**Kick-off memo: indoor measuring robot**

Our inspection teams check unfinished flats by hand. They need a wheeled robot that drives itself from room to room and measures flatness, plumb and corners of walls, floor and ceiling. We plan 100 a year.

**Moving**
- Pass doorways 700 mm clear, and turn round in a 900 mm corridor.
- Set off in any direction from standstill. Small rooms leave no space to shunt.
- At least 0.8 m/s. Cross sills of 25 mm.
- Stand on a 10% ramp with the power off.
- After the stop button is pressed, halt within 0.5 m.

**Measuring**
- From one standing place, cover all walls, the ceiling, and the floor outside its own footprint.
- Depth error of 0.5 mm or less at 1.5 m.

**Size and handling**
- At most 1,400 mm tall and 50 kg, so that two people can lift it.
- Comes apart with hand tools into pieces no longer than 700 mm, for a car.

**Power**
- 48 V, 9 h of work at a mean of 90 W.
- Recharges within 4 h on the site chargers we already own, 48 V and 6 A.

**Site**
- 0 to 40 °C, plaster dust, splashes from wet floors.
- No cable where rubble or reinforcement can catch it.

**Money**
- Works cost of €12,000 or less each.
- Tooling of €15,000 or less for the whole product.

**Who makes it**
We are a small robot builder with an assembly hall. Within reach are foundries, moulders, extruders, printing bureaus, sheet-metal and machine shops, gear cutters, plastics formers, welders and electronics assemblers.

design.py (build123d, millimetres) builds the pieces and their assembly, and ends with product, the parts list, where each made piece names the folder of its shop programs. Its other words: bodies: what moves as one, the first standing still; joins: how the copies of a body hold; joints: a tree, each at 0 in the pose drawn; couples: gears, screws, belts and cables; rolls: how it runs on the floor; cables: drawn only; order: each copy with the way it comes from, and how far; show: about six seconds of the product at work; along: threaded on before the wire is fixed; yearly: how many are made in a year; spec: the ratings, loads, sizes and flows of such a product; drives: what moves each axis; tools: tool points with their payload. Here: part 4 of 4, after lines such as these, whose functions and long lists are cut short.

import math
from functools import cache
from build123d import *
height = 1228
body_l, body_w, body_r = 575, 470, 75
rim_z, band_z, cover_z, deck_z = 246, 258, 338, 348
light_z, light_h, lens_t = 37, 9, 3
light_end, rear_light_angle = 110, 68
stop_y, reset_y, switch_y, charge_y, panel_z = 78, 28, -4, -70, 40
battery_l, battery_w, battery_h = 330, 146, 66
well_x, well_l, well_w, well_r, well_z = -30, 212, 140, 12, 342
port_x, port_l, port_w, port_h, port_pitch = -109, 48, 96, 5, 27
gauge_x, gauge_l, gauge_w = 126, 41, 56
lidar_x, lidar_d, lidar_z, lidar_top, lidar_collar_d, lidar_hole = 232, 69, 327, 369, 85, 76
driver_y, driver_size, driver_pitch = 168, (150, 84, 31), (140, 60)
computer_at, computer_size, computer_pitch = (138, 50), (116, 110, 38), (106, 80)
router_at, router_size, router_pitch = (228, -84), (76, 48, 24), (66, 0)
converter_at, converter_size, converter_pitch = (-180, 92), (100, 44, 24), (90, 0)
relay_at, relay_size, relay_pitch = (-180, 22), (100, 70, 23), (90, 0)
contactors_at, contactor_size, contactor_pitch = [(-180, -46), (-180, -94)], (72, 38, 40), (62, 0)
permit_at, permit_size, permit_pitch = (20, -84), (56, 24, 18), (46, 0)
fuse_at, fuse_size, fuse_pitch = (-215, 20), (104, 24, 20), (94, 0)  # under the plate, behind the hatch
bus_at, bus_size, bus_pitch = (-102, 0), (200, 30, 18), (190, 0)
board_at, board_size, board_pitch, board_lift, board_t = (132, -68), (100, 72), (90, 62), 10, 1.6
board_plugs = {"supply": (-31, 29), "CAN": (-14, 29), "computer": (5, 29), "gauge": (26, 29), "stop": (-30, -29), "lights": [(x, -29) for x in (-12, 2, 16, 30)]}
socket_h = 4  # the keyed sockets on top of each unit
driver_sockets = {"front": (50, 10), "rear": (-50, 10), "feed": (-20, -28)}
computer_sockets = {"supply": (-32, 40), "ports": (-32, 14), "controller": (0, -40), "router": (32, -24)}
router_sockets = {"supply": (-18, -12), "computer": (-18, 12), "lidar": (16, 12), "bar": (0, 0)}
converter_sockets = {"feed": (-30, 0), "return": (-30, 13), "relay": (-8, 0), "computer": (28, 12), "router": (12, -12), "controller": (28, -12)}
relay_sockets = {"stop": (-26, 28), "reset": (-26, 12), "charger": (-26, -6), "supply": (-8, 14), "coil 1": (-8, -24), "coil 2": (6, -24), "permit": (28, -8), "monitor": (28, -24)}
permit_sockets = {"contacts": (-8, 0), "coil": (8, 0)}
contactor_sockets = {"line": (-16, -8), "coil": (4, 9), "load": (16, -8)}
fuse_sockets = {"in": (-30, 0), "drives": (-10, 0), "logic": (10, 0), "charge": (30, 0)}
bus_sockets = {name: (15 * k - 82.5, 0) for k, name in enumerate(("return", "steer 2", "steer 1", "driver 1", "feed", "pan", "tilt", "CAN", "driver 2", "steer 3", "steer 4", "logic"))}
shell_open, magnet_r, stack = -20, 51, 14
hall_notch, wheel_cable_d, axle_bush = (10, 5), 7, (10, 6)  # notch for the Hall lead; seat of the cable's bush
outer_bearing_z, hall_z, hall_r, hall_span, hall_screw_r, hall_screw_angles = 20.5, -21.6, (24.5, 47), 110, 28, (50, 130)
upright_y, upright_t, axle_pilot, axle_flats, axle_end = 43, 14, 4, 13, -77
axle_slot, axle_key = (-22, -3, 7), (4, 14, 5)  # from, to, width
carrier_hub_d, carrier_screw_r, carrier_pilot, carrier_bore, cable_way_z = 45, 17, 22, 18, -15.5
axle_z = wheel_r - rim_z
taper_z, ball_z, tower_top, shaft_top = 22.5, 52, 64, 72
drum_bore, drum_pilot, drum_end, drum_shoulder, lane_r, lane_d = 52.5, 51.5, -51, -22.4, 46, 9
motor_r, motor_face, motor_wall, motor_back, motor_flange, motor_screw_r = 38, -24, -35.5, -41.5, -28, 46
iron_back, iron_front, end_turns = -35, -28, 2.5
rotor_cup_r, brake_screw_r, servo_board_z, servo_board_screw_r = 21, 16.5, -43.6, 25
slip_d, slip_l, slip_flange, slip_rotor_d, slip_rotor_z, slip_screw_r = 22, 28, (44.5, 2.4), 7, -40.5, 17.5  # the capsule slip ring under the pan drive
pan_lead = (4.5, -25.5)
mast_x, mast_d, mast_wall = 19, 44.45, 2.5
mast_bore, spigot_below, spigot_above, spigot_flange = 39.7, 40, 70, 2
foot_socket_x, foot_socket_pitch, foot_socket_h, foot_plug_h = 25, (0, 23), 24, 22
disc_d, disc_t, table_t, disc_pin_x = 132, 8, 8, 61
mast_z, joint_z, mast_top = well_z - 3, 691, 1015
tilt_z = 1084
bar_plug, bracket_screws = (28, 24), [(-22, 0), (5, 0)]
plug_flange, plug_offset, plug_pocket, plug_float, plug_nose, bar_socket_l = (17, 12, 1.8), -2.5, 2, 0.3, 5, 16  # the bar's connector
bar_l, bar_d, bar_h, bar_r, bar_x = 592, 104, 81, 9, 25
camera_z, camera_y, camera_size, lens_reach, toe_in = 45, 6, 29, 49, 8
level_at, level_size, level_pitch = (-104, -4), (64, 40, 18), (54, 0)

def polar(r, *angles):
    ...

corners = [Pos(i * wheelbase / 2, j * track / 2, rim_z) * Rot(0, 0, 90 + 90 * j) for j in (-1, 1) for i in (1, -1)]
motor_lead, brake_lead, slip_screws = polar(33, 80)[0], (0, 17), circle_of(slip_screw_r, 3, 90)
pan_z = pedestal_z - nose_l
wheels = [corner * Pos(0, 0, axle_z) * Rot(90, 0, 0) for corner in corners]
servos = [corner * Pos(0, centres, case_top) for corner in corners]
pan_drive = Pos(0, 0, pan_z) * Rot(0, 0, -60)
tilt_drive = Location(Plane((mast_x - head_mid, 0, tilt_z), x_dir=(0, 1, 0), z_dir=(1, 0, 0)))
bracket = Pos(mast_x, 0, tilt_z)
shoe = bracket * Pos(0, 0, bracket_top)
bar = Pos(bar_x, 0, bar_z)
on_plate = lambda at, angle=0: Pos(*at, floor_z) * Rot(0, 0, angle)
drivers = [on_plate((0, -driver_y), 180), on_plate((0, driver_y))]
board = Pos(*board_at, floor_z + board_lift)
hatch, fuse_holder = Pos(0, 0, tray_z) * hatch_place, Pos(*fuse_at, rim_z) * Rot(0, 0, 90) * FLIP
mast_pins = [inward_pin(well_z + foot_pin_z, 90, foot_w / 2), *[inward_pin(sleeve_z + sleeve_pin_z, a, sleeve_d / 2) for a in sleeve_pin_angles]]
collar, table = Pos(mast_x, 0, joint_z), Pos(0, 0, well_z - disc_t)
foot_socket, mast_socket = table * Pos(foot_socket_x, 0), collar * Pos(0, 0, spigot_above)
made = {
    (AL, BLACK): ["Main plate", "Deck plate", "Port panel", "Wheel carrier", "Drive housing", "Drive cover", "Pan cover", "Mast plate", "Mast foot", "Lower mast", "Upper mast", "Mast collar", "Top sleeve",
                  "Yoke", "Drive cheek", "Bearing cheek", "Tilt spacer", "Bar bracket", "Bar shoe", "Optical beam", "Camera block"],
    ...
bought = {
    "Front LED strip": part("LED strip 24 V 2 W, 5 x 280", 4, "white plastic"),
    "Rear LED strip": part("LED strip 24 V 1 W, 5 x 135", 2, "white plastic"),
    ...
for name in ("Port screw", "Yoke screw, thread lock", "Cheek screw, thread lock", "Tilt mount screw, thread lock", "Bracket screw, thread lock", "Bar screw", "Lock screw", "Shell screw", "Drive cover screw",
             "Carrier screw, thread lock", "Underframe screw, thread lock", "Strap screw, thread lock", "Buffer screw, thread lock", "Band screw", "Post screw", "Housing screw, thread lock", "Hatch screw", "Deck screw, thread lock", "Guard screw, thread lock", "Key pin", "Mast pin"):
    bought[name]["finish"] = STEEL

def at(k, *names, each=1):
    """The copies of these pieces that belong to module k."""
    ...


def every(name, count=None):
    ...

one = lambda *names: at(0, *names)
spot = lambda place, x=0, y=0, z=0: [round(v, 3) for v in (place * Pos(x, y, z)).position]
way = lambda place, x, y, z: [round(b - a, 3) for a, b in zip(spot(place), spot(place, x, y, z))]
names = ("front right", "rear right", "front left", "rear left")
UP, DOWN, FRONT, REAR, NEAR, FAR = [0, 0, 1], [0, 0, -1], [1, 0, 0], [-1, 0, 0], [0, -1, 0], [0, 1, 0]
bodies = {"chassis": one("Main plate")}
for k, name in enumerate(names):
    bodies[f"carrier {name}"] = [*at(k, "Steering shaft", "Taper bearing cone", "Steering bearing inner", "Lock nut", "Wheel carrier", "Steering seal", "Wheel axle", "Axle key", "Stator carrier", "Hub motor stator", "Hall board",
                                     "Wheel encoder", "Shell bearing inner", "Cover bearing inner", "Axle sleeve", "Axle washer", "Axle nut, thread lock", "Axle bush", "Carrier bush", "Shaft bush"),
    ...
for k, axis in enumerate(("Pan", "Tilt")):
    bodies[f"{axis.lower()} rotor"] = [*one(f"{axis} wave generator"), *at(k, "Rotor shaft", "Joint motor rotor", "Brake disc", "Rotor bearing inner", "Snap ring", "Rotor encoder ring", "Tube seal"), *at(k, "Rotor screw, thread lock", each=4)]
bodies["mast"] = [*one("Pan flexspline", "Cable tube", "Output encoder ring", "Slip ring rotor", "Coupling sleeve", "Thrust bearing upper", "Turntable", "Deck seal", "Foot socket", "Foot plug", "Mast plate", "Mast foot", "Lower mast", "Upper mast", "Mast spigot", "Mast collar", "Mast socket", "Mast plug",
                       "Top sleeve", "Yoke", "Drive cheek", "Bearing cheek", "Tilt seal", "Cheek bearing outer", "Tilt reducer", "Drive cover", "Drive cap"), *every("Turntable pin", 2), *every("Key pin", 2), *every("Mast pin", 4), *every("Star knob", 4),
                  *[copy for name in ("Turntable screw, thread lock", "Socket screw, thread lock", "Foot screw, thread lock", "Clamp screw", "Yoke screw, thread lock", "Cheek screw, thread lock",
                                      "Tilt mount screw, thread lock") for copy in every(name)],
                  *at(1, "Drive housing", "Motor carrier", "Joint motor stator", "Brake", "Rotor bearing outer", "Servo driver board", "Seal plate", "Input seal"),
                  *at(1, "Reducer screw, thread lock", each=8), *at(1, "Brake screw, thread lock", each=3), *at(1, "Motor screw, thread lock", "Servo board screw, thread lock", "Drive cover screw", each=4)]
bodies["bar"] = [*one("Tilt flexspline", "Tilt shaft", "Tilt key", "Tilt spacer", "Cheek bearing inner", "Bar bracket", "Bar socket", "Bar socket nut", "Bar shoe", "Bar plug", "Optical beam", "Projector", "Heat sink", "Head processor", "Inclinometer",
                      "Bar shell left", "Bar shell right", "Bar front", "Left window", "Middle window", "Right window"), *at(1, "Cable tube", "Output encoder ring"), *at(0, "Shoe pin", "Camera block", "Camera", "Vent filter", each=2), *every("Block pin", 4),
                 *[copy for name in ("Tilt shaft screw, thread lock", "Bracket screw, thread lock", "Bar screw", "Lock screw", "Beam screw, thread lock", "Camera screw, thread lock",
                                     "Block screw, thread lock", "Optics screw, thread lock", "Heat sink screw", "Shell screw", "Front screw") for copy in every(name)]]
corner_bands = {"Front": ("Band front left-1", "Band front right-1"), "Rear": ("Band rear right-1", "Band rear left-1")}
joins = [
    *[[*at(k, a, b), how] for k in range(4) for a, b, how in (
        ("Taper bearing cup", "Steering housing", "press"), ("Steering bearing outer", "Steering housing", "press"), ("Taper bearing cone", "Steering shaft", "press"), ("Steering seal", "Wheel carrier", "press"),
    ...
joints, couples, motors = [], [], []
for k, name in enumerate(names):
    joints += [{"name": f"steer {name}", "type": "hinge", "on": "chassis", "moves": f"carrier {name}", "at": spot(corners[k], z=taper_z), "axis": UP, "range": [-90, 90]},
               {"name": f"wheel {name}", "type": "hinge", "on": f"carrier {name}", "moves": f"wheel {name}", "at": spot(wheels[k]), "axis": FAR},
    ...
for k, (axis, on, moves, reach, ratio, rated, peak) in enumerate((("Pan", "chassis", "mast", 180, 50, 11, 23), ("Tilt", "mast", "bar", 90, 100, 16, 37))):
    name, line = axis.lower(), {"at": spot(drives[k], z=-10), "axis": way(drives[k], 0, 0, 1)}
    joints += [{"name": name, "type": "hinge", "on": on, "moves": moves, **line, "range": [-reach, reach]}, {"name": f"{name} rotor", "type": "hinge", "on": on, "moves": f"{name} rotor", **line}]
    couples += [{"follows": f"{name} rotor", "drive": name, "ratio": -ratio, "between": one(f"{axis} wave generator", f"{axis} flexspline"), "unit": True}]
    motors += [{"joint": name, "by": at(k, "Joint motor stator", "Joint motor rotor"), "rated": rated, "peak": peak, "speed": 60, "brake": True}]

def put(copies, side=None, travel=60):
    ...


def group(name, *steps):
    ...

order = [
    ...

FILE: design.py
    group("head", put(one("Upper mast")), put(one("Top sleeve"), UP), *[put(at(k, "Mast pin"), way(mast_pins[k], 0, 0, -1)) for k in (1, 2, 3)],
          put(one("Yoke"), UP), put(every("Yoke screw, thread lock"), UP), put(["@tilt axis"], UP), put(every("Cheek screw, thread lock"), DOWN)),
    *[group(f"camera {k + 1}", put(at(k, "Camera block")), put(at(k, "Camera"), UP), put(at(k, "Camera screw, thread lock", each=3), DOWN)) for k in range(2)],
    group("front panel", put(one("Bar front")), put(one("Left window", "Middle window", "Right window"), FAR)),
    *[group(f"{side} shell", put(one(f"Bar shell {side}")), put(at(k, "Vent filter"), NEAR, 110)) for k, side in enumerate(("left", "right"))],
    group("measuring bar", put(one("Bar shoe")), put(every("Shoe pin", 2), UP), put(one("Bar plug"), UP), put(one("Optical beam"), UP), put(every("Beam screw, thread lock"), UP), put(every("Block pin", 4), UP),
          put(["@camera 1"], UP), put(["@camera 2"], UP), put(every("Block screw, thread lock"), UP), put(one("Projector", "Head processor", "Inclinometer"), UP), put(every("Optics screw, thread lock"), UP), put(one("Heat sink"), UP),
          put(every("Heat sink screw"), UP), put(["@left shell"], FAR, 120), put(["@right shell"], FAR, 120), put(every("Shell screw"), DOWN), put(["@front panel"], NEAR), put(every("Front screw"), FAR, 110)),
    put(one("Main plate")), put([*one("Grommet", "Large grommet"), *every("Small grommet", 2)], UP), put(one("Lower rim"), UP),
    *[put([f"@steering unit {k + 1}"], UP) for k in range(4)], put(every("Housing screw, thread lock"), DOWN),
    put(every("Pedestal pillar", 4), UP), put(every("Pillar screw, thread lock"), DOWN),
    put([*every("Hub motor driver", 2), *every("Contactor", 2), *one("Computer", "Router", "Converter", "Safety relay", "Permit relay", "Bus block")], UP, 100), put(every("Unit screw, thread lock"), UP, 100),
    put(one("Fuse"), DOWN), put(every("Holder screw, thread lock"), DOWN),
    put(every("Board spacer", 4), UP, 100), put(one("Controller board"), UP, 100), put(every("Board screw"), UP, 100),
    put(["@lidar"], UP, 100), put(every("Riser screw, thread lock"), UP, 130),
    put(["@pedestal"], UP, 100), put(every("Deck spacer", 4), UP), put(one("Deck plate"), UP), put(every("Deck screw, thread lock"), UP), put(one("Port gasket"), UP), put(["@ports"], UP), put(every("Port screw"), UP),
    *[put([f"@{end} corner {k + 1}"], UP, 110) for end in corner_bands for k in range(2)], put([*every("Band side", 2), *one("Band front")], UP, 100), put(["@rear panel"], UP, 100),
    put(every("Band screw"), DOWN),
    put(["@battery tray"], DOWN), put(every("Underframe screw, thread lock"), DOWN, 100),
    *[put([f"@leg {k + 1}"], DOWN) for k in range(4)], put(every("Carrier screw, thread lock"), DOWN, 170),
    *[step for k in range(4) for step in (put([f"@hub wheel {k + 1}"], way(wheels[k], 0, 0, 1), 120), put(at(k, "Axle washer"), way(wheels[k], 0, 0, -1), 30), put(at(k, "Axle nut, thread lock"), way(wheels[k], 0, 0, -1), 30))],
    *[step for k in range(4) for step in (put(at(k, "Leg guard"), DOWN, 180), put(at(k, "Guard screw, thread lock", each=2), way(corners[k], 1, 0, 0)), put(at(4 + k, "Guard screw, thread lock", each=2), way(corners[k], -1, 0, 0)))],
    put(["@cover"], UP, 130), put(every("Post screw"), DOWN), put(one("Service hatch"), way(hatch, 0, 0, 1)), put(every("Hatch screw"), way(hatch, 0, 0, 1)),
    put(one("Foot plug"), UP), put(["@lower mast"], UP, 80), put(every("Star knob", 4), UP), put(one("Mast plug"), UP), put(["@head"], UP, 120), put(every("Clamp screw"), NEAR),
    put(["@measuring bar"], UP), put(every("Bar screw"), DOWN, 140), put(every("Lock screw"), NEAR),
]


# ---- Cables
def cable(d, colour, *runs):
    """A cable along straight runs (body, corner, corner, ...), bent to a little over three diameters at each corner."""
    points = [(body, Vector(*q)) for body, *qs in runs for q in qs]
    heading = lambda a, b: (b - a).normalized()
    through = [(*points[0], heading(points[0][1], points[1][1]))]
    for (_, a), (body, b), (_, c) in zip(points, points[1:], points[2:]):
        u, v = heading(a, b), heading(b, c)
        back = 3.02 * d * math.tan(math.radians(u.get_angle(v)) / 2)
        through += [(body, b - u * back, u), (body, b + v * back, v)]
    through.append((*points[-1], heading(points[-2][1], points[-1][1])))
    kept = [now for now, before in zip(through, [None, *through]) if not before or (now[1] - before[1]).length > 1]
    return {"d": d, "finish": f"{colour} rubber", "through": [[body, [round(n, 2) for n in q], [round(n, 3) for n in u]] for body, q, u in kept]}


def hop(d, colour, a, b, z, *via):
    """From one socket up to a level, along it, and down into another."""
    return cable(d, colour, ("chassis", a, (*a[:2], z), *[(x, y, z) for x, y in via], (*b[:2], z), b))


def sockets(place, size, table):
    return {name: spot(place, x, y, size[2] + socket_h) for name, (x, y) in table.items()}


computer, router = sockets(on_plate(computer_at), computer_size, computer_sockets), sockets(on_plate(router_at), router_size, router_sockets)
converter, relay = sockets(on_plate(converter_at), converter_size, converter_sockets), sockets(on_plate(relay_at), relay_size, relay_sockets)
contactors = [sockets(on_plate(q), contactor_size, contactor_sockets) for q in contactors_at]
fuse, permit = sockets(fuse_holder, fuse_size, fuse_sockets), sockets(on_plate(permit_at), permit_size, permit_sockets)
bus = sockets(on_plate(bus_at, 90), bus_size, bus_sockets)
hub_drivers = [sockets(place, driver_size, driver_sockets) for place in drivers]
plug = lambda name, k=None, dx=0: spot(board * Pos(dx, 0), *(board_plugs[name] if k is None else board_plugs[name][k]), board_t)
level = lambda q, z: (*q[:2], z)
panel_mid, under = band_z + panel_z, rim_z - 6
battery_end, lamp_x, lamp_y, lamp_z = -battery_l / 2 - 6, body_l / 2 - 5, light_end + 5, band_z + light_z


def wheel_cables(k):
    """The wheel's cable lies untied for 600 from the carrier's bush to its plug, in a loop over the driver: steering twists it by 150 degrees a metre."""
    body, corner, wheel = f"carrier {names[k]}", corners[k], wheels[k]
    socket = hub_drivers[k // 2][("rear", "front", "front", "rear")[k]]
    servo, feed, top = spot(servos[k], 0, 25, 54), bus[f"steer {k + 1}"], spot(corner, z=shaft_top + 22)
    i, j = math.copysign(1, top[0]), math.copysign(1, top[1])
    loop = [(i * x, j * y, z) for x, y, z in ((8, 186, 338), (8, 124, 334), (118, 124, 326), (118, abs(socket[1]), 320))]
    in_hub = lambda d, colour, *qs: cable(d, colour, (body, *[spot(wheel, *q) for q in qs]))
    sheath_end, out = axle_slot[0] - 4, 22 - axle_end
    return [cable(wheel_cable_d, "black", (body, spot(wheel, z=sheath_end), spot(wheel, z=-out), spot(corner, 0, out, axle_z + 35), spot(corner, 0, 79, cable_way_z - 60), spot(corner, 0, 79, cable_way_z + 1), spot(corner, 0, -1.4, cable_way_z - 2.2)),
                  ("chassis", top, *loop, level(socket, loop[-1][2]), socket)),
            *[in_hub(2, colour, (x, y, sheath_end), (x, y, z), (x, 13, z), (*polar(16, a)[0], 3), (*polar(16, a)[0], stack + 3.3), (*polar(34.5, a)[0], stack + 3.3))
              for colour, a, x, y, z in (("blue", 54, 2, -1.3, -8.5), ("green", 66, 0, -2.4, -6), ("yellow", 120, -2, -1.3, -8.5))],
            in_hub(2.4, "grey", (0, -22, hall_z), (0, -22, -12), (-17, -12, -12), (-17, 18, -12), (-1.3, 18, -12), (-1.3, 1, -12), (-1.3, 1, sheath_end)),
            in_hub(2.7, "yellow", (1.3, 1, sheath_end), (1.3, 1, -15.5), (0, 33.6, hall_z + 1.35)),
            cable(5, "orange", ("chassis", servo, (servo[0], j * 106, servo[2]), *([(-60, j * 106, 314), (-82, j * 106, 314), level(feed, 314)] if i > 0 else [(-140, j * 106, 326), level(feed, 326)]), feed))]


def mast_run(y):
    """From the slip ring's rotor through the pan drive to the socket on the turntable; all of it turns with the mast."""
    return "mast", (0, y, pan_z + slip_rotor_z), (0, y, pan_z + 8), spot(table, 5, y, -2), spot(table, 5, y, 17), spot(foot_socket, -6.5, y, 17)


def coil(y, z):
    """Slack in a tube: the tube lifts by 120 before its plug must be drawn."""
    s = math.copysign(12, y)
    return [(mast_x, y, z), *[(mast_x + i * s, j * s, z + 30 + 12 * k) for k, (i, j) in enumerate([*((1, 1), (-1, 1), (-1, -1), (1, -1)) * 3, (1, 1)])], (mast_x, y, z + 204)]


plug_top = well_z - disc_t + foot_socket_h + foot_plug_h
lower_run = lambda y: (spot(foot_socket, 0, y, foot_socket_h + foot_plug_h), (mast_x + 6, y, plug_top + 12), *coil(y, plug_top + 35), spot(mast_socket, 0, y, -16))
head_run = lambda y: (spot(mast_socket, 0, y, 30), *coil(y, joint_z + spigot_above + 38), (mast_x, y, tilt_z - lane_r), spot(tilt_drive, y, -lane_r, -48.8))
in_bar = lambda d, colour, *qs: cable(d, colour, ("bar", *[spot(bar, *q) for q in qs]))
plug_x = mast_x - bar_x + bar_plug[0]

# Rails and what they feed:
# 48 V for the drives: battery, fuse of 40 A beside its plug, two contactors in series, bus block, and back to the battery by the black cable (6 mm2 each).
# 48 V for the logic: battery, fuse of 5 A, main switch, converter, and back by the bus block. With the switch off both contactors drop too.
# Charging, 6 A: socket, fuse of 10 A, battery, and back from the pack's protection board (1.5 mm2). The socket's pilot contact keeps the safety relay off while a charger is in.
# The bus block's fused outlets feed two dual hub drivers (2 x 4 mm2), four steering servos (3 A each) and the pan and tilt servo boards (3 A each; each feeds its motor and brake
#   and reads both encoders). These cables carry CAN too. Each wheel has a torsion cable: 3 x 1.5 mm2 in FEP for 15 A at peak, five Hall cores and four encoder cores.
# 24 V, 6 A, from the converter: computer, router, safety relay, controller board (light strips, gauge, permit relay). The router feeds lidar (3 W) and bar (23 W) over Ethernet (PoE+).
# The tilt drive's supply and the bar's Ethernet cross the pan axis by the slip ring.
# Stop, category 1: both contacts of the button and of the controller's permit relay go to the safety relay. Its instant contact tells the controller, which brakes at 2 m/s2 (0.5 s;
#   the robot tips at 5) and steers the wheels to an X (0.75 s at most), as at every halt, so that it stands on a ramp without power. After 1.5 s the relay drops both contactors in any case.
#   They close again only on the reset button, and only if both mirror contacts show them open.
#   When the bus falls, the pan and tilt brakes close, and the hub drivers' resistors brake the wheels with 2.5 N m at most.
# Other cables carry their return and their signal cores in one sheath, are tied down every 100, and run as loose twisted pairs where tilt twists them
cables = [
    cable(6, "red", ("chassis", (battery_end, -48, 203), (fuse_at[0], -48, 203), level(fuse["in"], 203), fuse["in"])),
    cable(6, "red", ("chassis", fuse["drives"], level(fuse["drives"], 196), (-244, -53, 196), (-244, -53, 319), level(contactors[0]["line"], 319), contactors[0]["line"])),
    hop(6, "red", contactors[0]["load"], contactors[1]["line"], 319),
    hop(6, "red", contactors[1]["load"], bus["feed"], 317),
    cable(6, "black", ("chassis", (battery_end, -62, 188), (-237, -62, 188), (-237, -62, 301), (-206, -70, 301), (-150, -70, 301), level(bus["return"], 301), bus["return"])),
    cable(3, "red", ("chassis", (24 - body_l / 2, charge_y + 2, panel_mid - 4), (-252, charge_y + 2, panel_mid - 4), (-252, charge_y + 2, 186), (-252, 10, 186), level(fuse["charge"], 186), fuse["charge"])),
    cable(3, "black", ("chassis", (24 - body_l / 2, charge_y - 2, panel_mid), (-246, charge_y - 2, panel_mid), (-246, charge_y - 2, 215), (-215, charge_y - 2, 215), (-195, -60, 215), (battery_end, -60, 215))),
    cable(3, "yellow", ("chassis", (24 - body_l / 2, charge_y + 2, panel_mid + 5), (-252, charge_y + 2, panel_mid + 5), (-252, -35, 312), level(relay["charger"], 312), relay["charger"])),
    cable(4, "red", ("chassis", fuse["logic"], level(fuse["logic"], 205), (-254, -30, 205), (-254, -58, 205), (-254, -58, 285), (-238, -30, panel_mid), (-238, switch_y - 4, panel_mid), (28 - body_l / 2, switch_y - 4, panel_mid))),
    cable(4, "red", ("chassis", (28 - body_l / 2, switch_y + 4, panel_mid), (-238, switch_y + 4, panel_mid), (-228, 40, 311), level(converter["feed"], 311), converter["feed"])),
    hop(4, "black", converter["return"], bus["logic"], 316),
    cable(4, "yellow", ("chassis", (38 - body_l / 2, stop_y, panel_mid), (-228, stop_y, panel_mid), level(relay["stop"], panel_mid), relay["stop"])),
    *[cable(1.6, colour, ("chassis", *[(x, y + o, z) for x, y, z in ((24 - body_l / 2, reset_y, panel_mid), (-240, reset_y, panel_mid), level(relay["reset"], panel_mid), relay["reset"])])) for colour, o in (("yellow", -2), ("white", 2))],
    hop(4, "yellow", relay["coil 1"], contactors[0]["coil"], 311),
    hop(4, "yellow", relay["coil 2"], contactors[1]["coil"], 334),
    hop(3, "blue", converter["relay"], relay["supply"], 295),
    hop(4, "blue", converter["computer"], computer["supply"], 309, (-70, 99), (70, 99)),
    hop(3, "blue", converter["controller"], plug("supply"), 303, (-75, 94), (77, 94), (77, 30)),
    hop(3, "blue", converter["router"], router["supply"], 307, (-135, 40), (-135, -113), (180, -113)),
    hop(3, "yellow", relay["monitor"], plug("stop", dx=-2.5), 294, (-138, -30), (-126, -100), (60, -100)),
    hop(3, "yellow", plug("stop", dx=2.5), permit["coil"], 299),
    hop(4, "yellow", permit["contacts"], relay["permit"], 295, (-30, -93), (-121, -93), (-128, -10)),

    hop(3, "green", bus["CAN"], plug("CAN"), 298, (-66, 62), (30, 62), (76, 18), (76, -25)),
    hop(3, "grey", plug("computer"), computer["controller"], 309),
    hop(4, "grey", computer["router"], router["computer"], 309),
    cable(4, "grey", ("chassis", (lidar_x, 0, lidar_z - 5), (lidar_x, 0, 298), (lidar_x + 42, 0, 298), (lidar_x + 42, -50, 298), level(router["lidar"], 298), router["lidar"])),
    cable(4, "grey", ("chassis", (port_x, 35, well_z - 10), (port_x, 97, well_z - 10), (80, 97, well_z - 10), level(computer["ports"], well_z - 10), computer["ports"])),
    cable(3, "grey", ("chassis", (gauge_x, 0, deck_z - 12), (gauge_x, 0, 324), (gauge_x, 85, 324), (180, 85, 324), (180, plug("gauge")[1], 324), level(plug("gauge"), 324), plug("gauge"))),  # its loop lets the cover rise by 250
    *[cable(1.6, colour, ("chassis", (i * lamp_x, j * lamp_y, lamp_z + o), (i * 250, j * lamp_y, lamp_z + o), *[(x + o, y, z + o) for x, y, z in via], *[(x + 1.4 * o, y, z) for x, y, z in (level(plug("lights", k), via[-1][2] + o), plug("lights", k))]))
      for colour, o in (("red", -0.9), ("black", 0.9))
      for k, (i, j, via) in enumerate(((-1, -1, [(-220, -118, lamp_z), (80, -118, lamp_z)]), (-1, 1, [(-220, 118, lamp_z), (60, 118, lamp_z), (88, 100, 322), (88, -60, 322)]),
                                       (1, 1, [(196, 100, 326), (190, -70, 326)]), (1, -1, [(200, -118, lamp_z)])))],
    *[hop(10, "orange", bus[f"driver {k + 1}"], hub_drivers[k]["feed"], 322, (-72, 92 * side)) for k, side in enumerate((-1, 1))],
    *[run for k in range(4) for run in wheel_cables(k)],
    cable(4, "orange", ("chassis", bus["pan"], level(bus["pan"], 292), (-70, -4, 292), (-70, -4, under), level(spot(pan_drive, *pan_lead), under), spot(pan_drive, *pan_lead, servo_board_z - 6.4))),
    cable(4, "orange", ("chassis", bus["tilt"], level(bus["tilt"], 292), (-70, 4, 292), (-70, 4, under), (-slip_d / 2, 0, under))),
    cable(4, "grey", ("chassis", router["bar"], level(router["bar"], 314), (190, -30, 314), (70, -2, 314), (70, -2, under), (slip_d / 2, 0, under))),
    cable(3, "orange", mast_run(1.6)),
    cable(3, "grey", mast_run(-1.6)),
    cable(4, "orange", ("mast", *lower_run(2.2))),
    cable(4, "grey", ("mast", *lower_run(-2.2))),
    cable(4, "orange", ("mast", *head_run(2.2), spot(tilt_drive, 2.2, -27.5, -48.8))),
    cable(4, "grey", ("mast", *head_run(-2.2), spot(tilt_drive, 0, 2.3, -48.8)), ("bar", spot(bracket, bar_plug[0]), spot(bracket, bar_plug[0], bar_plug[1] + 0.2), spot(shoe, bar_plug[0], bar_plug[1] + 0.2, -bar_socket_l))),
    *[cable(2.5, "blue", (body, spot(place, *lead, z), spot(place, *lead, servo_board_z))) for body, place in (("chassis", pan_drive), ("mast", tilt_drive)) for lead, z in ((motor_lead, iron_back - end_turns), (brake_lead, motor_wall))],
    in_bar(4, "grey", (plug_x, bar_plug[1], 7), (plug_x, bar_plug[1], 32), (60, 16, 32), (83, 16, 32)),
    in_bar(3, "black", (-212.9, 26.8, camera_z), (-215, 43, camera_z), (-150, 43, camera_z), (-100, 43, 31), (112, 43, 31), (112, 24, 31)),
    in_bar(3, "black", (248.7, 26.8, camera_z), (251, 43, camera_z), (215, 43, camera_z), (180, 43, 31), (150, 43, 31), (150, 24, 31)),
    in_bar(3, "black", (31, -24, 30), (83, -24, 30)),
    in_bar(3, "black", (level_at[0], 16, 24), (level_at[0], 37, 24), (96, 37, 24), (96, 24, 24)),
]

park = {f"steer {name}": angle for name, angle in zip(names, (-45, 45, 45, -45))}
product = {
    "name": "Wheeled indoor measuring robot",
    "yearly": 100,
    "pieces": {**{name: {"folder": name.lower().replace(" ", "_"), "material": material, "finish": finish} for (material, finish), pieces in made.items() for name in pieces}, **bought},
    "bodies": bodies,
    "joins": joins,
    "joints": joints,
    "couples": couples,
    "drives": motors,
    "rolls": {"along": FRONT, "wheels": [[f"wheel {name}", f"Tyre-{k + 1}"] for k, name in enumerate(names)]},
    "tools": [{"on": "Bar front-1", "at": spot(bar, 0, -bar_d / 2, camera_z), "payload_kg": 1}],
    "cables": cables,
    "order": order,
    "show": [{"move": {"roll": 500}, "seconds": 1.3}, {"move": park, "seconds": 0.7}, {"move": {"tilt": 50}, "seconds": 0.9}, {"move": {"pan": 100, "tilt": 0}, "seconds": 1.3},
             {"light": True, "seconds": 0.4}, {"move": {"pan": -90, "tilt": -55}, "seconds": 1.7}, {"move": {"pan": 0, "tilt": 0, **dict.fromkeys(park, 0)}, "seconds": 1.1}],
    "spec": {"grams": 42000, "size": [None, body_w, height], "volts": 48, "watts": 90, "run_hours": 9},
}
